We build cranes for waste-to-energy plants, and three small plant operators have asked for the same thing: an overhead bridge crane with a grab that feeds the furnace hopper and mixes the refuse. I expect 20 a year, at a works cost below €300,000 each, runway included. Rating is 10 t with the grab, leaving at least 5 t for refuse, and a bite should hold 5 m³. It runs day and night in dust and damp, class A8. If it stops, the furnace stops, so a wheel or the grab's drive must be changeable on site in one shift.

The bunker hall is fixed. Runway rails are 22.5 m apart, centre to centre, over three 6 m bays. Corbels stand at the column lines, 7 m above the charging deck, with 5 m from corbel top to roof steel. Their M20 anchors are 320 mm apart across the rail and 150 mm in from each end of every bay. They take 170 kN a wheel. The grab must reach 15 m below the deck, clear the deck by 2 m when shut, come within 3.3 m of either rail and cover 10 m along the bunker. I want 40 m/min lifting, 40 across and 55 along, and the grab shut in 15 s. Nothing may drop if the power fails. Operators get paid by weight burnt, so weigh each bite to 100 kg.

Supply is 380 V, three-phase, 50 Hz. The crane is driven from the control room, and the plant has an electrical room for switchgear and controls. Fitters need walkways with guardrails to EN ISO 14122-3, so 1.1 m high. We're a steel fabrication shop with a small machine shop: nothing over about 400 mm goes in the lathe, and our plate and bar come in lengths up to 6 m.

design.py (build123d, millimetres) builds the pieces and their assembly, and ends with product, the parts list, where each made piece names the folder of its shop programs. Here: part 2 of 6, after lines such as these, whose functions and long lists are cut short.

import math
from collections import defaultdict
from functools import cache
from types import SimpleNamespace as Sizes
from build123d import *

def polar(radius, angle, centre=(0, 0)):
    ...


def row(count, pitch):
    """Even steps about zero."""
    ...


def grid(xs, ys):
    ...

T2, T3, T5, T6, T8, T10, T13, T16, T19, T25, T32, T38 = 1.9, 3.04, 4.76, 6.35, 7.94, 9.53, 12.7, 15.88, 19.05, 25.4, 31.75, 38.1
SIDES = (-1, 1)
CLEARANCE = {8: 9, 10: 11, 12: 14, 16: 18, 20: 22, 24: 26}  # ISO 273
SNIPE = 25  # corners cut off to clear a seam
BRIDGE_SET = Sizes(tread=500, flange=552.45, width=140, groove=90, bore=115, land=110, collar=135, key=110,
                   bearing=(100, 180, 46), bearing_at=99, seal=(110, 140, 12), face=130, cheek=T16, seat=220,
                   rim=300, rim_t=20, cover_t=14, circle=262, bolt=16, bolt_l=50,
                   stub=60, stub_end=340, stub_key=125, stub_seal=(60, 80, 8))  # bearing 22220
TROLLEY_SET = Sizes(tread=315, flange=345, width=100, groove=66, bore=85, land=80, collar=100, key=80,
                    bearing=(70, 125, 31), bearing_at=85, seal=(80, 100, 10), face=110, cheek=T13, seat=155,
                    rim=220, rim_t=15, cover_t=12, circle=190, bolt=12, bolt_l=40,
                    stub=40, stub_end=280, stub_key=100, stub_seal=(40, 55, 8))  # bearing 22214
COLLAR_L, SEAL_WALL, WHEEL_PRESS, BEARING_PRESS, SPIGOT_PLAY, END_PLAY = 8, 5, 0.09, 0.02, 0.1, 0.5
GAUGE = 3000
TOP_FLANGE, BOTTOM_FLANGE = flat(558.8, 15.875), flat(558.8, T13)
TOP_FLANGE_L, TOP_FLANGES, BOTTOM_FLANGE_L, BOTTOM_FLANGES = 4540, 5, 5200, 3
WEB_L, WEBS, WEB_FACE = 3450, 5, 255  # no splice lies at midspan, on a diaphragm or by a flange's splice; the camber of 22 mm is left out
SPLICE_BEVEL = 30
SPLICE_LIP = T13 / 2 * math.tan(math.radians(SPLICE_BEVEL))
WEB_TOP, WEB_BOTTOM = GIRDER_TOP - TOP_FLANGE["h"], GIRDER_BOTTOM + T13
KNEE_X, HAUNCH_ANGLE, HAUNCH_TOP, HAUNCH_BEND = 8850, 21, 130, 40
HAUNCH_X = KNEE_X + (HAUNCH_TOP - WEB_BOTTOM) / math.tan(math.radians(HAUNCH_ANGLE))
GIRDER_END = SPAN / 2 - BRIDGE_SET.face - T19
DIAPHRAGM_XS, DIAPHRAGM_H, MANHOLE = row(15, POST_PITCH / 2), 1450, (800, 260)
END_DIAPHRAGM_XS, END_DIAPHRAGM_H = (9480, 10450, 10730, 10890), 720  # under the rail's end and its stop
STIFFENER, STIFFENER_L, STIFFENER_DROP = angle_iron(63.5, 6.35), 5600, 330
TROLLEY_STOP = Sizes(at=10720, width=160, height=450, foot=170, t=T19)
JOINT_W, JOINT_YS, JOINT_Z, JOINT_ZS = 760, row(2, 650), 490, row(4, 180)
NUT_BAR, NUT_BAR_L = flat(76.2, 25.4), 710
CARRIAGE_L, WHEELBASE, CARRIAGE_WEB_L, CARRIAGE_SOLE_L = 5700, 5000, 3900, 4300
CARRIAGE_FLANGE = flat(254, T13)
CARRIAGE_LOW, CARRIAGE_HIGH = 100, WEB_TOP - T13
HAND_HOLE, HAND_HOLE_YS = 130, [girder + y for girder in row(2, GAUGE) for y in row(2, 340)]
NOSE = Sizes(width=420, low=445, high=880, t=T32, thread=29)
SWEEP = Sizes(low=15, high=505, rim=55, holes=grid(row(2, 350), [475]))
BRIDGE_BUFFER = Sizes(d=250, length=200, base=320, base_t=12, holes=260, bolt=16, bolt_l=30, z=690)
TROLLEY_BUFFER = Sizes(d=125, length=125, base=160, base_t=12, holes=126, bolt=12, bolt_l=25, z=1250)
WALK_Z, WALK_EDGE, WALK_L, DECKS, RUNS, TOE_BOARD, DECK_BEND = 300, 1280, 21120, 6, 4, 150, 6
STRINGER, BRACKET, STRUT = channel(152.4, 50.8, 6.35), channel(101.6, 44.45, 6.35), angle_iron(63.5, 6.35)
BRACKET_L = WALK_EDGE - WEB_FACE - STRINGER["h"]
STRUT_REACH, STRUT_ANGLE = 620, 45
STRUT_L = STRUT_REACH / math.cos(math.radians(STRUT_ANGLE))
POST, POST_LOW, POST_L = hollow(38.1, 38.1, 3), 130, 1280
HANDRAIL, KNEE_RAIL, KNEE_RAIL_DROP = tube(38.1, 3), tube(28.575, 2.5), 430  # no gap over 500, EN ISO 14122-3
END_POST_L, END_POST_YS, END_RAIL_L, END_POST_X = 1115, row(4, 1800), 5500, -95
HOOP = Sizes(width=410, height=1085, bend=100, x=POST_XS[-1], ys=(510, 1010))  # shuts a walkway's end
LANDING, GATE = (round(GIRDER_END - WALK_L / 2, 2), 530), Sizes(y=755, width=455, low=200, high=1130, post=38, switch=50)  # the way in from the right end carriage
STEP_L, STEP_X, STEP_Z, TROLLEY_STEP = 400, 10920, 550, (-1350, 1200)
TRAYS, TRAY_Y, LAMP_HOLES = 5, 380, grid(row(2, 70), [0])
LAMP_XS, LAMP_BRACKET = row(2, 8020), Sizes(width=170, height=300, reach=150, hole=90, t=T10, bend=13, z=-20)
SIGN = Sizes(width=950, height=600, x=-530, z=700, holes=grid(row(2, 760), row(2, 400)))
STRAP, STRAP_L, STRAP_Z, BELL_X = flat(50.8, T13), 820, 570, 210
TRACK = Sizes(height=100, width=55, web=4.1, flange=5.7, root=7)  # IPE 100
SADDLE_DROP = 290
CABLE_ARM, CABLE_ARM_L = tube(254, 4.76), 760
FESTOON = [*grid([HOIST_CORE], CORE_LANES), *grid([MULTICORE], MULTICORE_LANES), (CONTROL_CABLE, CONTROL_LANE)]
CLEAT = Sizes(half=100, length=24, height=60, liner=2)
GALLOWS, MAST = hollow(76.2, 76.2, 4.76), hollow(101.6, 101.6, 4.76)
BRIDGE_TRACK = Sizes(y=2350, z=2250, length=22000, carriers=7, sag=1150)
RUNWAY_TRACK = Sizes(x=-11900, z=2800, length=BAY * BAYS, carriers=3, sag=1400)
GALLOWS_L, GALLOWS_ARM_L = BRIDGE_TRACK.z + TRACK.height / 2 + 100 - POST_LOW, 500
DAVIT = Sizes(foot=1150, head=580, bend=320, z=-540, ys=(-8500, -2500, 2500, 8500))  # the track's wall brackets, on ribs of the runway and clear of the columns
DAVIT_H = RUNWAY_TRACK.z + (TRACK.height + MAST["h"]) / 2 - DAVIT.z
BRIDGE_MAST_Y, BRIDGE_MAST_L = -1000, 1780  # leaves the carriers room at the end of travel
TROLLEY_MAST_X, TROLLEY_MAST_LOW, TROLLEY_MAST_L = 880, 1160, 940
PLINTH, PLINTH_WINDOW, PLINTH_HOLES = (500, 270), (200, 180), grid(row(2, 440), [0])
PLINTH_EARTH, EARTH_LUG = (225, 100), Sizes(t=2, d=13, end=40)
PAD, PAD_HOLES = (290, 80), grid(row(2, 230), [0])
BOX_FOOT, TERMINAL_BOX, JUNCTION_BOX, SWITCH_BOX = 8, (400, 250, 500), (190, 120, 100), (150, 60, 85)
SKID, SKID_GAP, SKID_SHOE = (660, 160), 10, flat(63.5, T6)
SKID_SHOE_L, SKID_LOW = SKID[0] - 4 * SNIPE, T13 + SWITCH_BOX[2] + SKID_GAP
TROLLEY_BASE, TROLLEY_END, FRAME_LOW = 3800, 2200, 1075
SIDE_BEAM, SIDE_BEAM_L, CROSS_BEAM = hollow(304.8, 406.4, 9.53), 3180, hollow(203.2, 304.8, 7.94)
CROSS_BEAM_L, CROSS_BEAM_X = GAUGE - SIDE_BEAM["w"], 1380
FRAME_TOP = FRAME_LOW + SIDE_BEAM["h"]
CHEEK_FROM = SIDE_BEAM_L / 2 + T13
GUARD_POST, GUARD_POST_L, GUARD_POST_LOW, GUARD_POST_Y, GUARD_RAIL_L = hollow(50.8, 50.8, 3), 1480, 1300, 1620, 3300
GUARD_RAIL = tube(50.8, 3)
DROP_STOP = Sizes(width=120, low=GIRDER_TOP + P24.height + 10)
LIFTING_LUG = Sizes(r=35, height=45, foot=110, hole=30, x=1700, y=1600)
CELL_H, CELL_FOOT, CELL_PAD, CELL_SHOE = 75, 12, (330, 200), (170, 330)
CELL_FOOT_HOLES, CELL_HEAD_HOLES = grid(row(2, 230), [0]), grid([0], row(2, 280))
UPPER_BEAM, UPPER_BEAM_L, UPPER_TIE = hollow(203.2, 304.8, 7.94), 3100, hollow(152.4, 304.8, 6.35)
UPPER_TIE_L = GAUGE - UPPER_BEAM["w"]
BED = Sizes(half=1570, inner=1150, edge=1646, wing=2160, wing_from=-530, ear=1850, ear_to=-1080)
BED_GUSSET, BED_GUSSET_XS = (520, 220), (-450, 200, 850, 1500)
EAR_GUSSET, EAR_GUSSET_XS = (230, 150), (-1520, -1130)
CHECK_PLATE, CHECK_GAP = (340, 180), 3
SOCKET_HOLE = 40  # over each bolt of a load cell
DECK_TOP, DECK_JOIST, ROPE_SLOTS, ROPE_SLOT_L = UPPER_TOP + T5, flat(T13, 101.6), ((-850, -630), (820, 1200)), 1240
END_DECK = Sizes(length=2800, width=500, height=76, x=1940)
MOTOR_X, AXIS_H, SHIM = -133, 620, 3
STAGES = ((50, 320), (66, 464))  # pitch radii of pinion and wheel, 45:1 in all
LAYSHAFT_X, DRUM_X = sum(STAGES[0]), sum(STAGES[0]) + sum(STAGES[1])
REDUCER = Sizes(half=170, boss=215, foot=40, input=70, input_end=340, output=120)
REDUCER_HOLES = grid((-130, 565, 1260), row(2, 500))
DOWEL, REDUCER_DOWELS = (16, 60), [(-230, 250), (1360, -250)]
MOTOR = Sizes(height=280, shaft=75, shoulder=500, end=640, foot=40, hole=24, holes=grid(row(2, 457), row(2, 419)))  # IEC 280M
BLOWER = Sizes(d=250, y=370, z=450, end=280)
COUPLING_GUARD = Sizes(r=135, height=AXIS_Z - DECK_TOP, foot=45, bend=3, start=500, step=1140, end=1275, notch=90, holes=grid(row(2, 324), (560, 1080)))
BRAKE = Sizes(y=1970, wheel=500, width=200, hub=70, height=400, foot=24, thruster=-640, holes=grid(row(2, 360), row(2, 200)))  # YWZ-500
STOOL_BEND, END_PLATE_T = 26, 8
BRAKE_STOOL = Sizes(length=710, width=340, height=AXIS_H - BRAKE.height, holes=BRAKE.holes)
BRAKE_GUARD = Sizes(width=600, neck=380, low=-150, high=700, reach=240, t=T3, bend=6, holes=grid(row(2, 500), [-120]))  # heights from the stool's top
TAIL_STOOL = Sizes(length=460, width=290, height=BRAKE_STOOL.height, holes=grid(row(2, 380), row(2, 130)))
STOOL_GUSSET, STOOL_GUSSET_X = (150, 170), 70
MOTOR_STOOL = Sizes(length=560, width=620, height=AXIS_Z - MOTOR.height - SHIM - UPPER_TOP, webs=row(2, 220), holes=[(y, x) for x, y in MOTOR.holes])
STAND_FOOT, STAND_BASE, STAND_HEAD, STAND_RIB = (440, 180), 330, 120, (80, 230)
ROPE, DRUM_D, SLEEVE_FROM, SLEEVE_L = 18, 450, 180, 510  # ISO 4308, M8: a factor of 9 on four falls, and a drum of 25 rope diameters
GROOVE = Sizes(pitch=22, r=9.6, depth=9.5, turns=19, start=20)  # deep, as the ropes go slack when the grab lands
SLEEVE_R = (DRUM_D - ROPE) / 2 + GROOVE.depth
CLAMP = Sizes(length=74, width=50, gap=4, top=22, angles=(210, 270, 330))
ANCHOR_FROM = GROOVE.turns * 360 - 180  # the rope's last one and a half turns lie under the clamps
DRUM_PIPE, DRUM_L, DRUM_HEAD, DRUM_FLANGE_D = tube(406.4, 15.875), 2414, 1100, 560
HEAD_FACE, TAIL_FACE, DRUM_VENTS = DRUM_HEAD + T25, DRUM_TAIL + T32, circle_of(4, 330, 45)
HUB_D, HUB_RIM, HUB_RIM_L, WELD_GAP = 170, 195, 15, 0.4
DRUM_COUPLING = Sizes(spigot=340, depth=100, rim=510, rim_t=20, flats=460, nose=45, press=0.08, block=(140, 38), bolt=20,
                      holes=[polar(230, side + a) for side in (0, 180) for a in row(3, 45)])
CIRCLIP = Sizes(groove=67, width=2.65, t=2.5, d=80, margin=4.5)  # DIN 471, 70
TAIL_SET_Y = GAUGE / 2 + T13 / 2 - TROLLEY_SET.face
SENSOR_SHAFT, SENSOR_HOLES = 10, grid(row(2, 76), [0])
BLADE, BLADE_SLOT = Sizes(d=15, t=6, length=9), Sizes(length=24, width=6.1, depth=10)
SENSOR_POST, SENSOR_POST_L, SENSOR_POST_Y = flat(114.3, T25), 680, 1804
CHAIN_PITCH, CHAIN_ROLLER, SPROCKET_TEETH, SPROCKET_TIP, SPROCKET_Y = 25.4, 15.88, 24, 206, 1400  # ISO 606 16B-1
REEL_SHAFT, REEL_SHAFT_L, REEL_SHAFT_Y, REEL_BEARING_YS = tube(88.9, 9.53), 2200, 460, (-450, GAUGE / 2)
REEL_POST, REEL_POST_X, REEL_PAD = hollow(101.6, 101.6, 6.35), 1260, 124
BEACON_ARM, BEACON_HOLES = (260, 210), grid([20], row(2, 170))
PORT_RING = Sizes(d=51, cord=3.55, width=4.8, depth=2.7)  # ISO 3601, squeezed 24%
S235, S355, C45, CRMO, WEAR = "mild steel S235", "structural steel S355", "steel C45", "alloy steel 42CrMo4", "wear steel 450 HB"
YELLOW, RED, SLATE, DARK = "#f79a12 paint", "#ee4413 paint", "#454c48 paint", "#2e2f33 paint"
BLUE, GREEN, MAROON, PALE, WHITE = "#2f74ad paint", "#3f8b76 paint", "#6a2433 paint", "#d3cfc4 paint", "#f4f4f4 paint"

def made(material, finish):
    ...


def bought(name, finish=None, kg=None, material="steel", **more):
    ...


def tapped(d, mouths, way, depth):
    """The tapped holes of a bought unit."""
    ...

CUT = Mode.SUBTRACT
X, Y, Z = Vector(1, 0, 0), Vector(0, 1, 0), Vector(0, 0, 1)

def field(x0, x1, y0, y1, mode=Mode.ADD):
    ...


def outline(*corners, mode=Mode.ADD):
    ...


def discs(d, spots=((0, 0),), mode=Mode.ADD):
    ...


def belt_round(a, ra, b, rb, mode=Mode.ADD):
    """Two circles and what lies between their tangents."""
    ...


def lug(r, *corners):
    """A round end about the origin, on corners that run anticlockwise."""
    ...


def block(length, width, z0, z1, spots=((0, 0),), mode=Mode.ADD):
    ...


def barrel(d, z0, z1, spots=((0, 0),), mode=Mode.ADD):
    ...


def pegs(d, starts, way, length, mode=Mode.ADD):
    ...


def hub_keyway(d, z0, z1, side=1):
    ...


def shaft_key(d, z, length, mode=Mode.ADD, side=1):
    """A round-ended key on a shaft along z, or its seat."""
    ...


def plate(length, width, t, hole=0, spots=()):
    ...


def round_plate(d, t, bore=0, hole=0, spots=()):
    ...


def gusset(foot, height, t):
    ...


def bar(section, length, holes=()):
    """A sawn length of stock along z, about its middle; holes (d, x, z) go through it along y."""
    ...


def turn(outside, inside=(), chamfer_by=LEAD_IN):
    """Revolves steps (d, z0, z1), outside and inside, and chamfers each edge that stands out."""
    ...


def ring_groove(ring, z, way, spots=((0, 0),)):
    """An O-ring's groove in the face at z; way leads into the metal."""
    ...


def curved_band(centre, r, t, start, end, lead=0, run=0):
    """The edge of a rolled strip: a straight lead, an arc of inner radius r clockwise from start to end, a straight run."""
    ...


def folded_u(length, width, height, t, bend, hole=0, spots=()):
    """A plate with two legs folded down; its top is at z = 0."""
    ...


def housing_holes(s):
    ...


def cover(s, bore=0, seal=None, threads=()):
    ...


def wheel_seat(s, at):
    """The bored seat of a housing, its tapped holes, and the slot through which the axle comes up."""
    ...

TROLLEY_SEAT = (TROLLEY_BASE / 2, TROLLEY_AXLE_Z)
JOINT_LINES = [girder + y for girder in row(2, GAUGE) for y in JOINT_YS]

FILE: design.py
def carriage_web(hole, spots):
    with BuildPart() as part:
        with BuildSketch():
            field(-CARRIAGE_WEB_L / 2, CARRIAGE_WEB_L / 2, CARRIAGE_LOW, CARRIAGE_HIGH)
            discs(hole, spots, CUT)
        extrude(amount=T10 / 2, both=True)
    return part.part


@made(S355, YELLOW)
def make_carriage_inner_web():
    return carriage_web(CLEARANCE[24], grid(JOINT_LINES, [JOINT_Z + z for z in JOINT_ZS]))


@made(S355, YELLOW)
def make_carriage_outer_web():
    return carriage_web(HAND_HOLE, grid(HAND_HOLE_YS, [JOINT_Z]))


@made(S355, YELLOW)
def make_carriage_top():
    return bar(CARRIAGE_FLANGE, CARRIAGE_L)


@made(S355, YELLOW)
def make_carriage_sole():
    return bar(CARRIAGE_FLANGE, CARRIAGE_SOLE_L)


@made(S355, YELLOW)
def make_carriage_rib():
    with BuildPart() as part:
        with BuildSketch() as face:
            Rectangle(2 * (BRIDGE_SET.face - T10), CARRIAGE_HIGH - CARRIAGE_LOW)
            chamfer(face.vertices(), SNIPE)
        extrude(amount=T10 / 2, both=True)
    return part.part


@made(S355, YELLOW)
def make_nut_bar():
    return bar(NUT_BAR, NUT_BAR_L, [(24, 0, z) for z in JOINT_ZS])


def buffer_holes(b):
    return grid(row(2, b.holes), row(2, b.holes))


NOSE_THREADS = ((BRIDGE_BUFFER.bolt, [(x, BRIDGE_BUFFER.z + z) for x, z in buffer_holes(BRIDGE_BUFFER)]), (12, SWEEP.holes))


@made(S355, DARK)
def make_carriage_nose():
    """Its threads are blind, as the cheeks' seams lie behind them."""
    with BuildPart() as part:
        with BuildSketch():
            field(-NOSE.width / 2, NOSE.width / 2, NOSE.low, NOSE.high)
        extrude(amount=NOSE.t / 2, both=True)
        for d, spots in NOSE_THREADS:
            barrel(d, NOSE.t / 2 - NOSE.thread, NOSE.t / 2, spots, CUT)
    return part.part


@made(S355, MAROON)
def make_rail_sweep():
    """Guards the wheel and pushes refuse off the rail. It unbolts, so that the wheel rolls out under the jacked carriage."""
    height = SWEEP.high - SWEEP.low
    with BuildPart() as part:
        with BuildSketch():
            with Locations((0, SWEEP.low + height / 2)):
                Rectangle(NOSE.width, height)
                RectangleRounded(2 * (BRIDGE_SET.face - T16) - SNIPE, height - 2 * SWEEP.rim, SWEEP.rim, mode=CUT)
            discs(CLEARANCE[12], SWEEP.holes, CUT)
        extrude(amount=T10 / 2, both=True)
    return part.part


def buffer(b):
    with BuildPart() as part:
        block(b.base, b.base, 0, b.base_t)
        barrel(b.d, b.base_t, b.base_t + b.length)
        chamfer(part.edges().group_by(Axis.Z)[-1], b.d / 10)
        barrel(CLEARANCE[b.bolt], 0, b.base_t, buffer_holes(b), CUT)
    return part.part


@bought("crane buffer JHQ-C 250 x 200, polyurethane on a steel flange", "black rubber", 16)
def make_bridge_buffer():
    return buffer(BRIDGE_BUFFER)


@bought("crane buffer JHQ-C 125 x 125, polyurethane on a steel flange", "black rubber", 3.3)
def make_trolley_buffer():
    return buffer(TROLLEY_BUFFER)


# ================================================================ girders
@made(S355, YELLOW)
def make_top_flange():
    return bar(TOP_FLANGE, TOP_FLANGE_L)


@made(S355, YELLOW)
def make_bottom_flange():
    """Bevelled for its splices, which are welded through from both sides and X-rayed before the flange closes the box."""
    with BuildPart() as part:
        add(bar(BOTTOM_FLANGE, BOTTOM_FLANGE_L + T13))
        for end in SIDES:
            split(bisect_by=Plane((0, 0, end * (BOTTOM_FLANGE_L / 2 - SPLICE_LIP)), z_dir=(0, -math.tan(math.radians(SPLICE_BEVEL)), end)), keep=Keep.BOTTOM)
    return part.part


def above_haunch(start, lower=0):
    """The girder's side from start to its end, with the underside set lower by that much."""
    shift = lower * math.tan(math.radians(HAUNCH_ANGLE / 2))
    knee, shoulder = (KNEE_X + shift, WEB_BOTTOM - lower), (HAUNCH_X + shift, HAUNCH_TOP - lower)
    with BuildSketch() as side:
        outline((start, knee[1]), knee, shoulder, (GIRDER_END, shoulder[1]), (GIRDER_END, WEB_TOP), (start, WEB_TOP))
        fillet(side.vertices().sort_by_distance(knee)[0], HAUNCH_BEND + lower)
        fillet(side.vertices().sort_by_distance(shoulder)[0], HAUNCH_BEND + T13 - lower)
    return side.sketch


@made(S355, YELLOW)
def make_haunch_flange():
    start = BOTTOM_FLANGES * BOTTOM_FLANGE_L / 2
    with BuildPart() as part:
        extrude(above_haunch(start, T13), amount=BOTTOM_FLANGE["w"] / 2, both=True)
        extrude(above_haunch(start), amount=BOTTOM_FLANGE["w"], both=True, mode=CUT)
    return part.part


@made(S355, YELLOW)
def make_girder_web():
    return plate(WEB_L, WEB_TOP - WEB_BOTTOM, T8)


@made(S355, YELLOW)
def make_haunch_web():
    with BuildPart() as part:
        extrude(above_haunch(WEBS * WEB_L / 2), amount=T8 / 2, both=True)
    return part.part


@made(S355, YELLOW)
def make_diaphragm():
    half, notch = WEB_FACE - T8, STIFFENER["w"] + 10
    with BuildPart() as part:
        with BuildSketch() as face:
            field(-half, half, -DIAPHRAGM_H, 0)
            chamfer(face.vertices().group_by(Axis.Y)[-1], SNIPE)
            for side in SIDES:
                field(side * half, side * (half - notch), -STIFFENER_DROP - 10, notch - STIFFENER_DROP, CUT)
            with Locations((0, -DIAPHRAGM_H * 0.6)):
                SlotOverall(*MANHOLE, rotation=90, mode=CUT)
        extrude(amount=T6 / 2, both=True)
    return part.part


@made(S355, YELLOW)
def make_end_diaphragm():
    with BuildPart() as part:
        with BuildSketch() as face:
            field(T8 - WEB_FACE, WEB_FACE - T8, -END_DIAPHRAGM_H, 0)
            chamfer(face.vertices().group_by(Axis.Y)[-1], SNIPE)
        extrude(amount=T6 / 2, both=True)
    return part.part


@made(S235, YELLOW)
def make_web_stiffener():
    return bar(STIFFENER, STIFFENER_L)


@made(S355, YELLOW)
def make_girder_end_plate():
    with BuildPart() as part:
        with BuildSketch():
            field(-JOINT_W / 2, JOINT_W / 2, CARRIAGE_LOW, WEB_TOP)
            discs(CLEARANCE[24], grid(JOINT_YS, [JOINT_Z + z for z in JOINT_ZS]), CUT)
        extrude(amount=T19 / 2, both=True)
    return part.part


@made(S355, YELLOW)
def make_trolley_stop():
    return plate(TROLLEY_STOP.width, TROLLEY_STOP.height, TROLLEY_STOP.t)


@made(S355, YELLOW)
def make_trolley_stop_gusset():
    return gusset(TROLLEY_STOP.foot, TROLLEY_STOP.height, TROLLEY_STOP.t)


# ================================================================ walkways
@made(S235, YELLOW)
def make_walkway_bracket():
    return bar(BRACKET, BRACKET_L)


@made(S235, YELLOW)
def make_walkway_strut():
    """Mitred to the web at one end and to the bracket at the other."""
    with BuildPart() as part:
        add(bar(STRUT, STRUT_L))
        for end in SIDES:
            split(bisect_by=Plane((0, 0, end * STRUT_L / 2), z_dir=(math.tan(math.radians(STRUT_ANGLE)), 0, end)), keep=Keep.BOTTOM)
    return part.part


@made(S235, YELLOW)
def make_walkway_deck():
    """Its outer edge is folded up as a toe board."""
    width = WALK_EDGE - WEB_FACE
    with BuildPart() as part:
        with BuildSketch(Plane.YZ) as section:
            outline((0, 0), (width, 0), (width, TOE_BOARD), (width - T5, TOE_BOARD), (width - T5, T5), (0, T5))
            fillet(section.vertices().sort_by_distance((width, 0))[0], DECK_BEND + T5)
            fillet(section.vertices().sort_by_distance((width - T5, T5))[0], DECK_BEND)
        extrude(amount=WALK_L / DECKS / 2, both=True)
    return part.part


@made(S235, YELLOW)
def make_walkway_stringer():
    return bar(STRINGER, WALK_L / RUNS)


@made(S235, YELLOW)
def make_cable_tray():
    return bar(BRACKET, WALK_L / TRAYS)


@made(S355, YELLOW)
def make_handrail_post():
    return bar(POST, POST_L)


@made(S355, YELLOW)
def make_handrail():
    return bar(HANDRAIL, WALK_L / RUNS)


@made(S355, YELLOW)
def make_knee_rail():
    return bar(KNEE_RAIL, WALK_L / RUNS)


@made(S355, YELLOW)
def make_end_post():
    return bar(POST, END_POST_L)


@made(S355, YELLOW)
def make_end_handrail():
    return bar(HANDRAIL, END_RAIL_L)


@made(S355, YELLOW)
def make_end_hoop():
    half = HOOP.width / 2
    with BuildPart() as part:
        with BuildLine():
            FilletPolyline((-half, 0), (-half, HOOP.height), (half, HOOP.height), (half, 0), radius=HOOP.bend)
        with BuildSketch(Plane.XZ):
            discs(HANDRAIL["d"], [(-half, 0)])
            discs(HANDRAIL["d"] - 2 * HANDRAIL["wall"], [(-half, 0)], CUT)
        sweep()
    return part.part


@made(S235, YELLOW)
def make_landing():
    return plate(*LANDING, T10)


@made(S235, YELLOW)
def make_step():
    return bar(BRACKET, STEP_L)


SAFETY_GATE = "self-closing safety gate 455 mm, 1.1 m high, on a weld-on post, with spring hinge, stops and interlock switch 24 V"


@bought(SAFETY_GATE, YELLOW, 5, S235)
def make_gate_post():
    g = GATE
    with BuildPart() as part:
        turn([(g.post, 0, g.low - 20), (g.post + 14, g.low - 20, g.low), (g.post, g.low, g.high), (g.post + 14, g.high, g.high + 20)])
        block(70, 40, 40, g.low - 30, [(g.switch, 0)])
    return part.part


@bought(SAFETY_GATE, YELLOW, 6, S235)
def make_gate_leaf():
    g, bars = GATE, 28
    with BuildPart() as part:
        with BuildSketch(Plane.XZ):
            with Locations((g.width / 2, (g.low + g.high) / 2)):
                RectangleRounded(g.width, g.high - g.low - 2 * bars, 2 * bars)
                RectangleRounded(g.width - 2 * bars, g.high - g.low - 4 * bars, bars, mode=CUT)
                Rectangle(g.width, bars)
        extrude(amount=bars / 2, both=True)
        barrel(g.post + 14, g.low + 0.1, g.high - 0.1)
        barrel(g.post + 0.2, g.low, g.high, mode=CUT)
    return part.part


def tube_plug(section):
    with BuildPart() as part:
        turn([(section["d"] - 2 * section["wall"] + 0.04, -14, 0), (section["d"], 0, 4)])
    return part.part


@bought("ribbed tube plug 38", "black plastic", 0.01, "HDPE")
def make_handrail_plug():
    return tube_plug(HANDRAIL)


@bought("ribbed tube plug 28", "black plastic", 0.006, "HDPE")
def make_knee_rail_plug():
    return tube_plug(KNEE_RAIL)


@made(S235, YELLOW)
def make_lamp_bracket():
    b = LAMP_BRACKET
    with BuildPart() as part:
        with BuildSketch(Plane.YZ) as section:
            outline((0, 0), (b.reach, 0), (b.reach, b.t), (b.t, b.t), (b.t, b.height), (0, b.height))
            fillet(section.vertices().sort_by_distance((0, 0))[0], b.bend + b.t)
            fillet(section.vertices().sort_by_distance((b.t, b.t))[0], b.bend)
        extrude(amount=b.width / 2, both=True)
        barrel(CLEARANCE[12], 0, b.t, [(x, b.hole) for x, _ in LAMP_HOLES], CUT)
    return part.part


LAMP = "high-bay floodlamp 220 V 400 W, IP65"


@bought(LAMP, RED, 5, threads=tapped(12, [(*at, 0) for at in LAMP_HOLES], -Z, 24))
def make_lamp_gear():
    with BuildPart() as part:
        turn([(130, -150, 0)], chamfer_by=8)
        barrel(12, -24, 0, LAMP_HOLES, CUT)
    return part.part


@bought(LAMP, WHITE, 2.5, "aluminium")
def make_lamp_reflector():
    """A cone with the bulb inside."""
    top, neck, rim, mouth = -150, -260, -550, 220
    with BuildPart() as part:
        with BuildSketch(Plane.XZ):
            outline((0, top), (55, top), (65, neck), (mouth, rim + 25), (mouth, rim), (mouth - 4, rim), (mouth - 4, rim + 24),
                    (61, neck - 2), (25, neck - 2), (55, neck - 130), (35, neck - 220), (0, neck - 230))
        revolve(axis=Axis.Z)
    return part.part


STRAP_HOLES = [SIGN.z - STRAP_Z + y for _, y in SIGN.holes[:2]]


@made(S235, YELLOW)
def make_sign_strap():
    return bar(STRAP, STRAP_L, [(8, 0, z) for z in STRAP_HOLES])


@made(S235, WHITE)
def make_capacity_plate():
    with BuildPart() as part:
        with BuildSketch():
            RectangleRounded(SIGN.width, SIGN.height, 10)
            discs(CLEARANCE[8], SIGN.holes, CUT)
        extrude(amount=T2 / 2, both=True)
    return part.part


@bought("warning bell 250 mm with flasher, 220 V 30 W", DARK, 5)
def make_warning_bell():
    with BuildPart() as part:
        barrel(250, BOX_FOOT, 110, [(0, -60)])
        chamfer(part.edges().group_by(Axis.Z)[-1], 40)
        block(130, 120, BOX_FOOT, 100, [(0, 120)])
        barrel(70, 100, 130, [(0, 125)])
        block(50, 440, 0, BOX_FOOT)
        barrel(CLEARANCE[8], 0, BOX_FOOT, [(0, y) for _, y in SIGN.holes[:2]], CUT)
    return part.part


# ================================================================ festoons and electrics
def track(length):
    with BuildPart() as part:
        with BuildSketch() as section:
            Rectangle(TRACK.width, TRACK.height)
            Rectangle(TRACK.width, TRACK.height - 2 * TRACK.flange, mode=CUT)
            Rectangle(TRACK.web, TRACK.height)
            fillet(section.vertices().filter_by_position(Axis.X, -TRACK.web, TRACK.web), TRACK.root)
        extrude(amount=length / 2, both=True)
    return part.part


@bought("festoon track IPE 100, 22 m", DARK, 178, S235)
def make_bridge_track():
    return track(BRIDGE_TRACK.length)


@bought("festoon track IPE 100, 18 m", DARK, 146, S235)
def make_runway_track():
    return track(RUNWAY_TRACK.length)


def cleat(floor):
    """Clamps the festoon's cables, which run along z, onto a saddle whose top is at y = floor."""
    block(2 * CLEAT.half, CLEAT.height, -CLEAT.length / 2, CLEAT.length / 2, [(0, floor + CLEAT.height / 2)])
    for d, lane in FESTOON:
        barrel(d + 1, -CLEAT.length, CLEAT.length, [(lane, floor + CLEAT.liner + d / 2)], CUT)


@bought("weld-on cable cleat for seven cables of 21 to 24 mm", "zinc steel", 0.9, S235)
def make_cable_cleat():
    with BuildPart() as part:
        cleat(CABLE_ARM["d"] / 2)
    return part.part


@bought("four-wheel festoon cable carrier for IPE 100, adjustable side and anti-lift rollers, saddle 254 with cleat", "zinc steel", 7)
def make_festoon_carrier():
    """Runs along z on the track's lower flange. Cheeks and floor clear any beam to EN 10034, and the small rollers are set to the beam as rolled."""
    roller, side_roller, cheek, length = 50, 30, TRACK.width / 2 + 6, 200
    axle_y = TRACK.flange + (roller - TRACK.height) / 2
    with BuildPart() as part:
        with BuildSketch():
            field(-cheek - 8, cheek + 8, -65, 10)
            field(-cheek, cheek, -TRACK.height / 2 - 5, 10, CUT)
        extrude(amount=length / 2, both=True)
        block(8, SADDLE_DROP - 60, -30, 30, [(0, -(SADDLE_DROP + 60) / 2)])
        with BuildSketch(Plane((0, -SADDLE_DROP, 0), x_dir=-Z, z_dir=X)):
            Circle(CABLE_ARM["d"] / 2 + 1)
            field(-length, length, -length, 0, CUT)
        extrude(amount=CLEAT.half, both=True)
        cleat(CABLE_ARM["d"] / 2 - SADDLE_DROP)
        for side in SIDES:
            pegs(roller, [(side * cheek, axle_y, z) for z in row(2, 130)], X * -side, cheek - TRACK.web / 2 - TRACK.root - 3)
            pegs(side_roller, [(side * ((TRACK.width + side_roller) / 2 + 0.2), -TRACK.height / 2 - 3, z) for z in row(2, length)], Y, 12)
        pegs(side_roller, [(-TRACK.width / 4, -(TRACK.height + side_roller) / 2 - 0.2, z) for z in row(2, 130)], X, TRACK.width / 2)
    return part.part


@made(S235, YELLOW)
def make_festoon_post():
    return bar(GALLOWS, GALLOWS_L)


@made(S235, YELLOW)
def make_festoon_arm():
    return bar(GALLOWS, GALLOWS_ARM_L)


@made(S235, SLATE)
def make_track_davit():
    with BuildPart() as part:
        with BuildLine():
            FilletPolyline((0, 0), (-DAVIT.foot, 0), (-DAVIT.foot, DAVIT_H), (DAVIT.head - DAVIT.foot, DAVIT_H), radius=DAVIT.bend)
        with BuildSketch(Plane.YZ):
            RectangleRounded(MAST["w"], MAST["h"], MAST["r"])
            offset(amount=-MAST["wall"], mode=CUT)
        sweep()
    return part.part


@made(S235, YELLOW)
def make_cable_arm():
    return bar(CABLE_ARM, CABLE_ARM_L)


@made(S235, YELLOW)
def make_arm_cap():
    return round_plate(CABLE_ARM["d"], T3, 10)  # the hole vents the arm


@made(S235, YELLOW)
def make_bridge_mast():
    return bar(MAST, BRIDGE_MAST_L)


@made(S235, YELLOW)
def make_trolley_mast():
    return bar(MAST, TROLLEY_MAST_L)


@made(S355, YELLOW)
def make_box_plinth():
    with BuildPart() as part:
        with BuildSketch():
            Rectangle(*PLINTH)
            RectangleRounded(*PLINTH_WINDOW, 15, mode=CUT)
            discs(8, [*PLINTH_HOLES, PLINTH_EARTH], CUT)
        extrude(amount=T13 / 2, both=True)
    return part.part


@made(S355, YELLOW)
def make_mounting_pad():
    return plate(*PAD, T13, 8, PAD_HOLES)


@made(S355, YELLOW)
def make_switch_skid():
    length, height = SKID
    with BuildPart() as part:
        with BuildSketch() as face:
            field(-length / 2, length / 2, 0, height)
            chamfer(face.vertices().group_by(Axis.Y)[0], 2 * SNIPE)
        extrude(amount=T6 / 2, both=True)
    return part.part


@made(S235, YELLOW)
def make_skid_shoe():
    """The face that the limit switches sense."""
    return bar(SKID_SHOE, SKID_SHOE_L)


def enclosure(size, holes):
    """A box with a lid, on a foot with two ears; inside, its module and a row of terminals."""
    length, depth, height = size
    with BuildPart() as part:
        block(length - 6, depth - 6, 0, height - 20)
        block(length, depth, height - 20, height)
        chamfer(part.edges().filter_by(Axis.Z), 6)
        block(length - 16, depth - 16, BOX_FOOT, height - 4, mode=CUT)
        block(length * 0.8, depth * 0.3, BOX_FOOT, height * 0.75, [(0, -depth * 0.15)])
        block(length / 12, depth * 0.2, height * 0.3, height * 0.5, grid(row(8, length / 10), [depth * 0.1]))
        block(2 * holes[1][0] + 24, 50, 0, BOX_FOOT)
        barrel(CLEARANCE[8], 0, BOX_FOOT, holes, CUT)
    return part.part


TERMINALS = "terminal box 400 x 250 x 500, IP65, 380 V, with 400 A stud terminals, rail terminals, glands, earth stud, control fuses and emergency stop button"


@bought(TERMINALS, PALE, 24)
def make_terminal_box():
    return enclosure(TERMINAL_BOX, PLINTH_HOLES)


@bought(TERMINALS, "red plastic", 0.1, "ABS")
def make_stop_button():
    with BuildPart() as part:
        turn([(60, 0, 4), (28, 4, 24), (45, 24, 40)])
    return part.part


@bought("junction box with load cell amplifier, 24 V, IP66", WHITE, 2)
def make_weighing_box():
    return enclosure(JUNCTION_BOX, PAD_HOLES)


@bought("grab junction box 380 V 63 A with keyed plug, oil-tight gland and tilt sensor, IP67", RED, 4)
def make_grab_box():
    """Stands on an O-ring over the motor lead's port in the tank."""
    with BuildPart() as part:
        add(enclosure(JUNCTION_BOX, PAD_HOLES))
        ring_groove(PORT_RING, 0, 1)
    return part.part


@bought("inductive travel limit switch, 24 V, range 25 mm", DARK, 0.8)
def make_limit_switch():
    """The disc on top is its sensing face."""
    length, depth, height = SWITCH_BOX
    with BuildPart() as part:
        add(enclosure((length, depth, height - 5), PAD_HOLES))
        barrel(50, height - 5, height)
    return part.part


@bought("anti-collision distance sensor, 24 V", PALE, 1.2)
def make_distance_sensor():
    with BuildPart() as part:
        add(enclosure(SWITCH_BOX, PAD_HOLES))
        pegs(40, [(0, 0, 40)], X, 90)
    return part.part


# ================================================================ trolley frames
@made(S355, YELLOW)
def make_side_beam():
    return bar(SIDE_BEAM, SIDE_BEAM_L)


@made(S355, YELLOW)
def make_cross_beam():
    return bar(CROSS_BEAM, CROSS_BEAM_L)


@made(S355, YELLOW)
def make_beam_bulkhead():
    return plate(SIDE_BEAM["w"], SIDE_BEAM["h"], T13, 20, [(0, 0)])  # the hole vents the beam


@made(S355, YELLOW)
def make_trolley_cheek():
    with BuildPart() as part:
        with BuildSketch():
            field(CHEEK_FROM, TROLLEY_END, FRAME_LOW, FRAME_TOP - T13)
            wheel_seat(TROLLEY_SET, TROLLEY_SEAT)
        extrude(amount=TROLLEY_SET.cheek / 2, both=True)
    return part.part


@made(S355, YELLOW)
def make_cheek_top():
    return plate(TROLLEY_END - CHEEK_FROM, SIDE_BEAM["w"], T13)


@made(S355, YELLOW)
def make_trolley_nose():
    """Its tongue sweeps the rail, and catches the trolley after 10 mm if an axle breaks."""
    with BuildPart() as part:
        with BuildSketch():
            field(-SIDE_BEAM["w"] / 2, SIDE_BEAM["w"] / 2, FRAME_LOW - TROLLEY_BUFFER.z, FRAME_TOP - TROLLEY_BUFFER.z)
            field(-DROP_STOP.width / 2, DROP_STOP.width / 2, DROP_STOP.low - TROLLEY_BUFFER.z, 0)
            discs(TROLLEY_BUFFER.bolt, buffer_holes(TROLLEY_BUFFER), CUT)
        extrude(amount=T13 / 2, both=True)
    return part.part


@made(S355, YELLOW)
def make_lifting_lug():
    g = LIFTING_LUG
    with BuildPart() as part:
        with BuildSketch():
            lug(g.r, (-g.foot / 2, -g.height), (g.foot / 2, -g.height))
            Circle(g.hole / 2, mode=CUT)
        extrude(amount=T19 / 2, both=True)
    return part.part


@made(S235, YELLOW)
def make_end_deck():
    return folded_u(END_DECK.length, END_DECK.width, END_DECK.height, T5, DECK_BEND)


@made(S235, YELLOW)
def make_guard_post():
    return bar(GUARD_POST, GUARD_POST_L)


@made(S355, YELLOW)
def make_guard_rail():
    return bar(GUARD_RAIL, GUARD_RAIL_L)


@bought("ribbed tube plug 51", "black plastic", 0.02, "HDPE")
def make_guard_rail_plug():
    return tube_plug(GUARD_RAIL)


@made(S355, YELLOW)
def make_cell_pad():
    return plate(*CELL_PAD, T16, 12, CELL_FOOT_HOLES)


@made(S355, YELLOW)
def make_cell_shoe():
    return plate(*CELL_SHOE, T13, CLEARANCE[12], CELL_HEAD_HOLES)


@bought("weigh module: compression load cell 10 t with side and lift-off restraints", DARK, 14, threads=tapped(12, [(*at, CELL_H) for at in CELL_HEAD_HOLES], -Z, 18))
def make_load_cell():
    foot, head = CELL_FOOT, 18
    with BuildPart() as part:
        block(270, 180, 0, foot)
        barrel(160, foot, CELL_H - head)
        block(160, 315, CELL_H - head, CELL_H)
        barrel(CLEARANCE[12], 0, foot, CELL_FOOT_HOLES, CUT)
        barrel(12, CELL_H - head, CELL_H, CELL_HEAD_HOLES, CUT)
    return part.part


@made(S355, YELLOW)
def make_check_plate():
    return plate(*CHECK_PLATE, T19)


@made(S355, YELLOW)
def make_upper_beam():
    return bar(UPPER_BEAM, UPPER_BEAM_L)


@made(S355, YELLOW)
def make_upper_tie():
    return bar(UPPER_TIE, UPPER_TIE_L)


def bed_holes(input_x, spots):
    return [(input_x + x, y - GAUGE / 2) for x, y in spots]


def bed(input_x):
    """Carries a reducer, and its brake on the wing."""
    b = BED
    with BuildPart() as part:
        with BuildSketch() as face:
            outline((-b.half, -b.inner), (-b.half, -b.ear), (b.ear_to, -b.ear), (b.ear_to, -b.edge), (b.wing_from, -b.edge),
                    (b.wing_from, -b.wing), (b.half, -b.wing), (b.half, -b.inner))
            fillet(face.vertices(), 15)
            discs(CLEARANCE[20], bed_holes(input_x, REDUCER_HOLES), CUT)
            discs(DOWEL[0], bed_holes(input_x, REDUCER_DOWELS), CUT)
            discs(SOCKET_HOLE, [(x, y - GAUGE / 2) for x in row(2, 2 * CROSS_BEAM_X) for _, y in CELL_HEAD_HOLES], CUT)
        extrude(amount=T19 / 2, both=True)
    return part.part


@made(S355, YELLOW)
def make_near_bed():
    return bed(MOTOR_X)


@made(S355, YELLOW)
def make_far_bed():
    return bed(-MOTOR_X)


@made(S355, YELLOW)
def make_bed_gusset():
    return gusset(*BED_GUSSET, T10)

@made(S355, YELLOW)
def make_ear_gusset():
    return gusset(*EAR_GUSSET, T10)


def deck_threads(side):
    return [(MOTOR_X + x, end * y) for x, y in COUPLING_GUARD.holes for end in SIDES if x * side > 0]


def trolley_deck(side):
    """Floors the upper frame between the beds, from the motor's stool outward; the ropes pass through its slot."""
    left, right = ROPE_SLOTS[side > 0]
    with BuildPart() as part:
        with BuildSketch():
            field(MOTOR_X, side * BED.half, -BED.inner, BED.inner)
            with Locations((MOTOR_X, 0)):
                RectangleRounded(MOTOR_STOOL.width + SNIPE, MOTOR_STOOL.length + SNIPE, 10, mode=CUT)
            with Locations(((left + right) / 2, 0)):
                RectangleRounded(right - left, ROPE_SLOT_L, 40, mode=CUT)
            with Locations((REEL_POST_X, REEL_BEARING_YS[0])):
                RectangleRounded(REEL_PAD + 4 * SNIPE, REEL_PAD + SNIPE, 10, mode=CUT)
            discs(8, deck_threads(side), CUT)
        extrude(amount=T5 / 2, both=True)
    return part.part


@made(S235, YELLOW)
def make_left_deck():
    return trolley_deck(-1)


@made(S235, YELLOW)
def make_right_deck():
    return trolley_deck(1)


@made(S235, YELLOW)
def make_deck_joist():
    return bar(DECK_JOIST, UPPER_TIE_L)


@made(S235, YELLOW)
def make_trolley_tray():
    return bar(STRINGER, 2 * BED.inner)


def stool(s):
    return folded_u(s.length, s.width, s.height, T16, STOOL_BEND, CLEARANCE[20], s.holes)


@made(S235, YELLOW)
def make_brake_stool():
    """Its outboard leg is tapped for the guard."""
    with BuildPart() as part:
        add(stool(BRAKE_STOOL))
        pegs(8, [(x, -BRAKE_STOOL.width / 2, z) for x, z in BRAKE_GUARD.holes], Y, T16, CUT)
    return part.part


@made(S235, YELLOW)
def make_brake_guard():
    """Covers the brake wheel's face, and reaches over the wheel between the brake's arms."""
    g, face = BRAKE_GUARD, -BRAKE_STOOL.width / 2
    with BuildPart() as part:
        with BuildSketch(Plane.YZ) as section:
            outline((face - g.t, g.low), (face, g.low), (face, g.high - g.t), (g.reach, g.high - g.t), (g.reach, g.high), (face - g.t, g.high))
            fillet(section.vertices().sort_by_distance((face - g.t, g.high))[0], g.bend + g.t)
            fillet(section.vertices().sort_by_distance((face, g.high - g.t))[0], g.bend)
        extrude(amount=g.width / 2, both=True)
        block((g.width - g.neck) / 2, g.reach - face - SNIPE, g.high - SNIPE, g.high, grid(row(2, (g.width + g.neck) / 2), [(g.reach + face + SNIPE) / 2]), CUT)
        pegs(CLEARANCE[8], [(x, face - g.t, z) for x, z in g.holes], Y, g.t, CUT)
    return part.part


@made(S235, YELLOW)
def make_tail_stool():
    return stool(TAIL_STOOL)


@made(S355, YELLOW)
def make_stool_gusset():
    return gusset(*STOOL_GUSSET, T10)


@made(S235, YELLOW)
def make_motor_stool():
    return stool(MOTOR_STOOL)


@made(S355, YELLOW)
def make_stool_web():
    """Fills the motor's stool and goes on down between the two ties, so that the stool can't sway."""
    s = MOTOR_STOOL
    between = (s.width - T16 - UPPER_TIE["w"]) / 2
    with BuildPart() as part:
        with BuildSketch() as face:
            field(T16 - s.width / 2, s.width / 2 - T16, 0, s.height - T16)
            chamfer(face.vertices().group_by(Axis.Y)[-1], STOOL_BEND)
            field(-between, between, -UPPER_TIE["h"] / 2, 0)
        extrude(amount=T8 / 2, both=True)
    return part.part


@made(S235, YELLOW)
def make_coupling_guard():
    """A hood along y over a gear coupling, on two feet; its far end steps over the reducer's foot."""
    g = COUPLING_GUARD
    outer = g.r + T2
    with BuildPart() as part:
        with BuildSketch(Plane.XZ.offset(-g.end)) as section:
            outline((g.r, 0), (outer + g.foot, 0), (outer + g.foot, T2), (outer, T2), (outer, g.height), (g.r, g.height))
            fillet(section.vertices().sort_by_distance((g.r, 0))[0], g.bend + T2)
            fillet(section.vertices().sort_by_distance((outer, T2))[0], g.bend)
            mirror(about=Plane.YZ)
            add(curved_band((0, g.height), g.r, T2, 180, 0))
        extrude(amount=g.end - g.start)
        block(4 * g.r, 2 * (g.end - g.step), 0, g.notch, [(0, g.end)], CUT)
        barrel(CLEARANCE[8], 0, T2, g.holes, CUT)
    return part.part


SENSOR_POST_AXIS = SHIM + AXIS_H - SENSOR_POST_L / 2


@made(S235, YELLOW)
def make_encoder_post():
    return bar(SENSOR_POST, SENSOR_POST_L, [(16, 0, SENSOR_POST_AXIS), *[(8, x, SENSOR_POST_AXIS) for x, _ in SENSOR_HOLES]])


@made(S355, DARK)
def make_beacon_arm():
    return plate(*BEACON_ARM, T13, 8, BEACON_HOLES)


# ================================================================ hoist; shafts lie along z, with y up
HOIST_MOTOR = "crane motor YZP280M-4, 380 V 90 kW 1450 rpm, 593 N m, two shaft ends, with encoder, thermistors and top-mounted blower"
HOIST_REDUCER = "two-stage helical crane reducer 45:1, centres 900, 25 kN m"
HOIST_BRAKE = "spring-applied shoe brake YWZ-500, 1250 N m, with thruster 380 V 0.25 kW"
ROTOR_D, ROTOR_L, MOTOR_D, MOTOR_BOX_TOP = 300, 460, 550, 400


@bought(HOIST_MOTOR, "#56606a paint", 550)
def make_hoist_stator():
    """The blower has a motor of its own, and drives air through the cowl and along the fins at any speed of the hoist."""
    body, shield = 380, MOTOR.shoulder - 10
    with BuildPart() as part:
        turn([(220, -shield, -body - 70), (MOTOR_D - 40, -body - 70, -body), (MOTOR_D - 70, -body, body), (MOTOR_D - 40, body, body + 70), (220, body + 70, shield)], chamfer_by=10)
        with BuildSketch():
            with PolarLocations(MOTOR_D / 2 - 22, 17, -6, 204):
                Rectangle(44, 8)
        extrude(amount=body - 20, both=True)
        block(530, MOTOR.foot, -250, 250, [(0, MOTOR.foot / 2 - MOTOR.height)])
        block(300, 80, -250, 250, [(0, 60 - MOTOR.height)])
        block(260, 180, -140, 140, [(0, MOTOR_BOX_TOP - 90)])
        turn([(MOTOR_D + 4, -body - 80, 90 - body)], [(200, -body - 80, -body - 76), (MOTOR_D - 2, -body - 76, 90 - body)], 0)
        block(150, BLOWER.z - 260, -BLOWER.y - 70, 70 - BLOWER.y, [(0, (BLOWER.z + 260) / 2)])
        pegs(BLOWER.d, [(-80, BLOWER.z, -BLOWER.y)], X, 160)
        pegs(150, [(0, BLOWER.z, -BLOWER.y)], X, BLOWER.end)
        pegs(180, [(-80, BLOWER.z, -BLOWER.y)], X, 140, CUT)
        block(120, BLOWER.z - 258, -BLOWER.y - 60, 60 - BLOWER.y, [(0, (BLOWER.z + 258) / 2)], CUT)
        barrel(ROTOR_D + 2, -ROTOR_L / 2 - 0.1, ROTOR_L / 2 + 0.1, mode=CUT)
        barrel(MOTOR.shaft + 10.1, -shield, shield, mode=CUT)
        pegs(MOTOR.hole, [(x, -MOTOR.height, z) for x, z in MOTOR.holes], Y, MOTOR.foot, CUT)
    return part.part


@bought(HOIST_MOTOR, "steel", 230)
def make_hoist_rotor():
    with BuildPart() as part:
        turn([(MOTOR.shaft + BEARING_PRESS, -MOTOR.end, MOTOR.end)])
        barrel(MOTOR.shaft + 10, -MOTOR.shoulder, MOTOR.shoulder)
        barrel(ROTOR_D, -ROTOR_L / 2, ROTOR_L / 2)
        for end in SIDES:
            shaft_key(MOTOR.shaft, end * (MOTOR.shoulder + MOTOR.end) / 2, 110)
    return part.part


@bought("double gear coupling with spacer, 2.5 kN m, keyed bores 75 and 70", DARK, 55)
def make_gear_coupling():
    start, end = MOTOR.shoulder, GAUGE / 2 - REDUCER.boss - 5
    with BuildPart() as part:
        barrel(100, start, end)
        for middle in (start + 100, end - 100):
            barrel(160, middle - 80, middle + 80)
            barrel(215, middle - 20, middle + 20)
        for d, z0, z1 in ((MOTOR.shaft, start, MOTOR.end + 5), (REDUCER.input, GAUGE / 2 - REDUCER.input_end - 5, end)):
            barrel(d, z0, z1, mode=CUT)
            hub_keyway(d, z0, z1)
    return part.part


REDUCER_SHAFTS = ((0, 80, 220), (LAYSHAFT_X, 100, 280), (DRUM_X, 140, 380))  # place, journal, boss


@bought(HOIST_REDUCER, GREEN, 640)
def make_reducer_case():
    """Split and bolted at its shafts, with ribbed bearing bosses, a foot and an inspection lid."""
    left, right, top, wall, half = -280, DRUM_X + 505, 540, 14, REDUCER.half
    with BuildPart() as part:
        with BuildSketch() as side:
            outline((left, -AXIS_H), (right, -AXIS_H), (right, top), (230, top), (left, 230))
            for corner, radius in (((right, top), 430), ((230, top), 400), ((left, 230), 200)):
                fillet(side.vertices().sort_by_distance(corner)[0], radius)
        extrude(amount=half, both=True)
        middle, length = (left + right) / 2, right - left
        block(length + 50, 44, -half - 35, half + 35, [(middle, 0)])
        block(length + 30, REDUCER.foot, -285, 285, [(middle, REDUCER.foot / 2 - AXIS_H)])
        block(300, 12, -100, 100, [(650, top + 6)])
        pegs(40, [(650, top, 0)], Y, 50)
        with BuildSketch():
            with Locations((DRUM_X, 0)):
                outline((-290, 0), (-240, -130), (240, -130), (290, 0), (240, 130), (-240, 130))
        extrude(amount=half + 34, both=True)
        block(22, AXIS_H, -half - 28, half + 28, grid((left + 90, right - 60), [-AXIS_H / 2]))
        for x, y in [*grid((left + 30, 170, 570, right - 150, right - 20), [22]), *grid([DRUM_X + x for x in row(2, 430)], [130])]:
            with BuildSketch(Plane.XZ):
                with Locations(*grid([x], row(2, 2 * half + 36))):
                    RegularPolygon(14, 6)
            extrude(amount=y + 12, both=True)
        for x, journal, boss in REDUCER_SHAFTS:
            rib_top = top - 60 if x else 300
            block(22, rib_top + AXIS_H, -half - 28, half + 28, [(x, (rib_top - AXIS_H) / 2)])
            barrel(boss, 8 - REDUCER.boss, REDUCER.boss - 8, [(x, 0)])
            barrel(boss - 80, -REDUCER.boss, REDUCER.boss, [(x, 0)])
            with BuildSketch():
                with Locations((x, 0)), PolarLocations(boss / 2 - 20, 6):
                    RegularPolygon(12, 6)
            extrude(amount=REDUCER.boss + 1, both=True)
        with BuildSketch():
            add(side.sketch)
            offset(amount=-wall)
        extrude(amount=half - wall, both=True, mode=CUT)
        for x, journal, boss in REDUCER_SHAFTS:
            reach = half + 20.1 if x == LAYSHAFT_X else REDUCER.boss
            barrel(journal + 0.1, -reach, reach, [(x, 0)], CUT)
        pegs(CLEARANCE[20], [(x, -AXIS_H, z) for x, z in REDUCER_HOLES], Y, REDUCER.foot, CUT)
        pegs(DOWEL[0], [(x, -AXIS_H, -y) for x, y in REDUCER_DOWELS], Y, REDUCER.foot, CUT)
    return part.part


FIRST_MESH, SECOND_MESH = (30, 140), (-140, 20)  # the gears are drawn as their pitch cylinders


def reducer_journal(d):
    """A through shaft with a collar inside each wall."""
    inside = REDUCER.half - 14.1
    barrel(d, -REDUCER.boss - 5, REDUCER.boss + 5)
    for side in SIDES:
        barrel(d + 16, side * (inside - 10), side * inside)


INPUT_TAIL = BRAKE.y - GAUGE / 2 + BRAKE.hub - 2  # short of the hub's face, so that the end plate clamps the hub


@bought(HOIST_REDUCER, "steel", 35, threads=tapped(16, [(0, 0, INPUT_TAIL)], -Z, 32))
def make_reducer_input():
    brake = BRAKE.y - GAUGE / 2
    with BuildPart() as part:
        turn([(REDUCER.input + BEARING_PRESS, -REDUCER.input_end, INPUT_TAIL)])
        reducer_journal(REDUCER_SHAFTS[0][1])
        barrel(REDUCER_SHAFTS[0][1], 0, brake - BRAKE.hub)
        barrel(2 * STAGES[0][0] - 0.5, *FIRST_MESH)
        shaft_key(REDUCER.input, 60 - REDUCER.input_end, 100)
        shaft_key(REDUCER.input, brake, 110)
        barrel(16, INPUT_TAIL - 32, INPUT_TAIL, mode=CUT)
    return part.part


@bought(HOIST_REDUCER, "steel", 165)
def make_reducer_layshaft():
    with BuildPart() as part:
        barrel(REDUCER_SHAFTS[1][1], -REDUCER.half - 20, REDUCER.half + 20)
        barrel(2 * STAGES[0][1] - 0.5, *FIRST_MESH)
        barrel(2 * STAGES[1][0] - 0.5, *SECOND_MESH)
    return part.part


def blade_slot(end):
    """Across a shaft's end; it drives the blade of an encoder or a height limiter both ways."""
    with BuildSketch(Plane.XY.offset(end)) as plan:
        SlotOverall(BLADE_SLOT.length, BLADE_SLOT.width)
    extrude(plan.sketch, amount=-BLADE_SLOT.depth, mode=CUT)


@bought(HOIST_REDUCER, "steel", 410)
def make_reducer_output():
    c, end = DRUM_COUPLING, REDUCER.boss + 5
    tip, shoulder = (HEAD_FACE - GAUGE / 2 + z for z in (-c.depth, c.nose))
    with BuildPart() as part:
        turn([(REDUCER.output + c.press, tip, 0)])
        reducer_journal(REDUCER_SHAFTS[2][1])
        barrel(REDUCER_SHAFTS[2][1], shoulder, 0)
        barrel(2 * STAGES[1][1] - 0.5, *SECOND_MESH)
        for side in SIDES:
            shaft_key(REDUCER.output, (tip + shoulder) / 2, 140, side=side)
        blade_slot(end)
    return part.part


@bought("brake wheel 500 x 200, JB/ZQ 4389, keyed bore 70", "#43474d paint", 95)
def make_brake_wheel():
    half = BRAKE.width / 2
    with BuildPart() as part:
        turn([(BRAKE.wheel, -half, half)], [(BRAKE.wheel - 44, -half, half)])
        barrel(BRAKE.wheel - 40, 30, 55)
        barrel(140, -BRAKE.hub, BRAKE.hub)
        barrel(REDUCER.input, -BRAKE.hub, BRAKE.hub, mode=CUT)
        hub_keyway(REDUCER.input, -BRAKE.hub, BRAKE.hub)
    return part.part


@bought("shaft end plate 90 x 8", "zinc steel", 0.38)
def make_shaft_end_plate():
    return round_plate(90, END_PLATE_T, CLEARANCE[16])


@bought(HOIST_BRAKE, MAROON, 165)
def make_brake_frame():
    """Base, two arms with their shoes lifted, tie rod, spring tube and the lever to the thruster."""
    r, base = BRAKE.wheel / 2 + 1, -BRAKE.height
    knuckles = [[(side * 260, base + 90), (side * 305, 0), (side * 235, 410)] for side in SIDES]
    with BuildPart() as part:
        with BuildSketch():
            Circle(r + 28)
            Circle(r, mode=CUT)
            Rectangle(3 * r, 1.2 * r, mode=Mode.INTERSECT)
        extrude(amount=BRAKE.width / 2 - 5, both=True)
        with BuildSketch():
            for low, middle, high in knuckles:
                belt_round(low, 36, middle, 42)
                belt_round(middle, 41, high, 34)
                field(low[0] - 45, low[0] + 45, base, low[1])
            field(BRAKE.thruster - 70, 330, base, base + 70)
        extrude(amount=60, both=True)
        with BuildSketch():
            belt_round((-235, 410), 30, (-440, 520), 38)
            belt_round((-440, 520), 37, (-820, 550), 20)
        extrude(amount=35, both=True)
        block(660, BRAKE.foot, -125, 125, [(0, base + BRAKE.foot / 2)])
        barrel(40, -75, 75, knuckles[0] + knuckles[1])
        pegs(26, [(-235, 410, 0)], X, 560)
        pegs(90, [(-430, base + 70, 0)], Y, 720)
        pegs(24, [(-430, 380, 0)], Y, 130)
        pegs(CLEARANCE[20], [(x, base, z) for x, z in BRAKE.holes], Y, BRAKE.foot, CUT)
    return part.part


@bought(HOIST_BRAKE, PALE, 45)
def make_brake_thruster():
    """Stands along z: motor, oil tank and push rod."""
    with BuildPart() as part:
        turn([(90, 0, 70), (210, 70, 300), (290, 300, 340), (270, 340, 650), (110, 650, 700), (36, 700, 836)], chamfer_by=12)
    return part.part


@made(S355, DARK)
def make_drum_barrel():
    return bar(DRUM_PIPE, DRUM_L)


@made(S355, "#565a63 paint")
def make_drum_head_flange():
    return round_plate(DRUM_FLANGE_D, T25, DRUM_COUPLING.spigot, DRUM_COUPLING.bolt, DRUM_COUPLING.holes)


@made(S355, "#565a63 paint")
def make_drum_tail_flange():
    return round_plate(DRUM_FLANGE_D, T32, HUB_D + SPIGOT_PLAY, 10, DRUM_VENTS)


@bought("barrel drum coupling, flange 510, 50 kN m, 75 kN radial, bore 120 with two keyways", DARK, 100)
def make_drum_coupling():
    """Carries the drum's head on the reducer's shaft, and lets it stand a degree out of line. Two flats on its rim drive the drum."""
    c = DRUM_COUPLING
    with BuildPart() as part:
        turn([(c.spigot - SPIGOT_PLAY, -c.depth, 0), (c.rim, 0, c.rim_t), (320, c.rim_t, 2 * c.rim_t), (230, 2 * c.rim_t, c.nose)], [(REDUCER.output, -c.depth, c.nose)])
        block(2 * c.rim, c.flats, -c.depth, c.nose, mode=Mode.INTERSECT)
        barrel(CLEARANCE[c.bolt], 0, c.rim_t, c.holes, CUT)
        for side in SIDES:
            hub_keyway(REDUCER.output, -c.depth, c.nose, side)
    return part.part


@made(S355, "#565a63 paint")
def make_drive_block():
    """Welded on against a gauge of the coupling's flats."""
    return plate(*DRUM_COUPLING.block, T16)


STUB_SHOULDER = TAIL_SET_Y + TROLLEY_SET.bearing_at - TAIL_FACE
STUB_GROOVE = STUB_SHOULDER + TROLLEY_SET.bearing[2]
STUB_END = STUB_GROOVE + CIRCLIP.width + CIRCLIP.margin
SPROCKET_SEAT = SPROCKET_Y - T16 / 2 - TAIL_FACE
STUB_STEPS = [(HUB_D, -T32, 0), (HUB_RIM, 0, HUB_RIM_L), (110, HUB_RIM_L, SPROCKET_SEAT), (REEL_SHAFT["d"], SPROCKET_SEAT, STUB_SHOULDER - 30),
              (TROLLEY_SET.land, STUB_SHOULDER - 30, STUB_SHOULDER), (TROLLEY_SET.bearing[0] + BEARING_PRESS, STUB_SHOULDER, STUB_END)]


@made(S355, DARK)
def make_drum_stub():
    with BuildPart() as part:
        turn(STUB_STEPS)
        barrel(CIRCLIP.d, STUB_GROOVE, STUB_GROOVE + CIRCLIP.width, mode=CUT)
        barrel(CIRCLIP.groove, STUB_GROOVE, STUB_GROOVE + CIRCLIP.width)
        blade_slot(STUB_END)
    return part.part


@bought("circlip DIN 471, 70 x 2.5", "blackened steel", material="spring steel", flexible=True)
def make_circlip():
    with BuildPart() as part:
        turn([(CIRCLIP.d, 0, CIRCLIP.t)], [(CIRCLIP.groove, 0, CIRCLIP.t)], 0)
        block(CIRCLIP.d, 6, 0, CIRCLIP.t, [(CIRCLIP.d / 2, 0)], CUT)
        barrel(3, 0, CIRCLIP.t, [polar((CIRCLIP.d + CIRCLIP.groove) / 4, side * 11) for side in SIDES], CUT)
    return part.part


def groove_z(angle):
    """Where the groove lies along a sleeve. In the first half of the anchor turn it steps over one pitch, which leaves a land for the clamps' bolts."""
    return GROOVE.start + GROOVE.pitch * (angle / 360 + min(max(angle / 180 - 2 * GROOVE.turns, 0), 1))


def half_turn(start, r):
    """A round section that lies on the groove's floor, swept along it from that angle on."""
    radius, low = (DRUM_D - ROPE) / 2 + r, groove_z(start)
    rise = groove_z(start + 180) - low
    with BuildPart() as part:
        with BuildLine():
            Helix(2 * rise, rise, radius)
        with BuildSketch(Plane.XZ):
            discs(2 * r, [(radius, 0)])
        sweep(is_frenet=True)
    return Pos(0, 0, low) * Rot(0, 0, start % 360) * part.part


def clamp_seats(hand):
    return [Plane((*polar(SLEEVE_R, a), hand * (groove_z(GROOVE.turns * 360 + a) - GROOVE.pitch)), Z, (*polar(1, a), 0)) for a in CLAMP.angles]


def mirrored(piece):
    with BuildPart() as part:
        mirror(piece, about=Plane.XY)
    return part.part


# The lathe can't swing the drum, so its grooves come on weld-on sleeves
def grooved_sleeve(word, hand):
    return bought(f"weld-on drum sleeve for 18 mm rope at 450, {word}-hand helical groove of pitch 22", "steel", 80, S355,
                  threads=[t for seat in clamp_seats(hand) for t in tapped(16, [tuple(seat.origin)], -seat.z_dir, SLEEVE_R - DRUM_PIPE["d"] / 2)])


@grooved_sleeve("right", 1)
def make_right_hand_drum_sleeve():
    with BuildPart() as part:
        turn([(2 * SLEEVE_R, 0, SLEEVE_L)], [(DRUM_PIPE["d"] + WELD_GAP, 0, SLEEVE_L)])
        for start in range(0, (GROOVE.turns + 1) * 360, 180):
            add(half_turn(start, GROOVE.r), mode=CUT)
        for seat in clamp_seats(1):
            pegs(16, [seat.origin + seat.z_dir], -seat.z_dir, 30, CUT)
    return part.part


@grooved_sleeve("left", -1)
def make_left_hand_drum_sleeve():
    return mirrored(make_right_hand_drum_sleeve())


HOIST_ROPE = "wire rope 18 mm, 6 x 29 filler with steel core, 1960 MPa, 226 kN: the clamped end of a fall"


@bought(HOIST_ROPE + ", wound right-hand", "blackened steel", 2.9)
def make_right_hand_rope_end():
    with BuildPart() as part:
        for k in range(3):
            add(half_turn(ANCHOR_FROM + 180 * k, ROPE / 2))
    return part.part


@bought(HOIST_ROPE + ", wound left-hand", "blackened steel", 2.9)
def make_left_hand_rope_end():
    return mirrored(make_right_hand_rope_end())


@bought("two-groove rope clamp plate for 18 mm rope, M16", "zinc steel", 0.45)
def make_rope_clamp():
    """Rides on two turns of the rope, clear of the drum, so that all of its bolt's 25 kN squeeze them; z points away from the drum.
    At a friction of 0.1 three hold 15 kN, and 140 kN with the dead turns, against a fall's 24.5."""
    with BuildPart() as part:
        block(CLAMP.length, CLAMP.width, CLAMP.gap, CLAMP.top)
        pegs(2 * GROOVE.r, [(side * GROOVE.pitch, -CLAMP.width, ROPE - GROOVE.depth - GROOVE.r) for side in SIDES], Y, 2 * CLAMP.width, CUT)
        barrel(CLEARANCE[16], 0, CLAMP.top, mode=CUT)
    return part.part


STAND_H = BRAKE.height - T19


@made(S355, DARK)
def make_bearing_stand():
    with BuildPart() as part:
        with BuildSketch():
            lug(STAND_HEAD, (-STAND_BASE / 2, -STAND_H), (STAND_BASE / 2, -STAND_H))
            Circle(TROLLEY_SET.seat / 2, mode=CUT)
            discs(TROLLEY_SET.bolt, housing_holes(TROLLEY_SET), CUT)
        extrude(amount=T13 / 2, both=True)
    return part.part


@made(S355, DARK)
def make_stand_foot():
    return plate(*STAND_FOOT, T19, CLEARANCE[20], TAIL_STOOL.holes)


@made(S355, DARK)
def make_stand_rib():
    return gusset(*STAND_RIB, T13)


@made(C45, DARK)
def make_tail_cover():
    return cover(TROLLEY_SET, 2 * SENSOR_SHAFT, threads=SENSOR_HOLES)


def sensor_case(d, length):
    with BuildPart() as part:
        with BuildSketch():
            SlotOverall(100, 44)
        extrude(amount=BOX_FOOT)
        turn([(44, 0, 50), (d, 50, length)], chamfer_by=3)
        barrel(CLEARANCE[8], 0, BOX_FOOT, SENSOR_HOLES, CUT)
        barrel(SENSOR_SHAFT + 0.1, 0, 70, mode=CUT)
        barrel(41, 59.9, 70.1, mode=CUT)
    return part.part


def sensor_shaft(reach):
    """Ends in a small bellows coupling, whose blade plugs into the slot of the drum's shaft as the case is bolted on."""
    tip = -reach - BLADE.length
    with BuildPart() as part:
        turn([(BLADE.d, tip, 12 - reach), (SENSOR_SHAFT, 12 - reach, 60), (40, 60, 70)])
        block(BLADE.d, BLADE.d, tip, -reach, grid([0], row(2, BLADE.d + BLADE.t)), CUT)
    return part.part


ENCODER, HEIGHT_LIMITER = "multi-turn absolute encoder 24 V, shaft 10", "geared rotary limit switch 1:25, four cams, shaft 10"
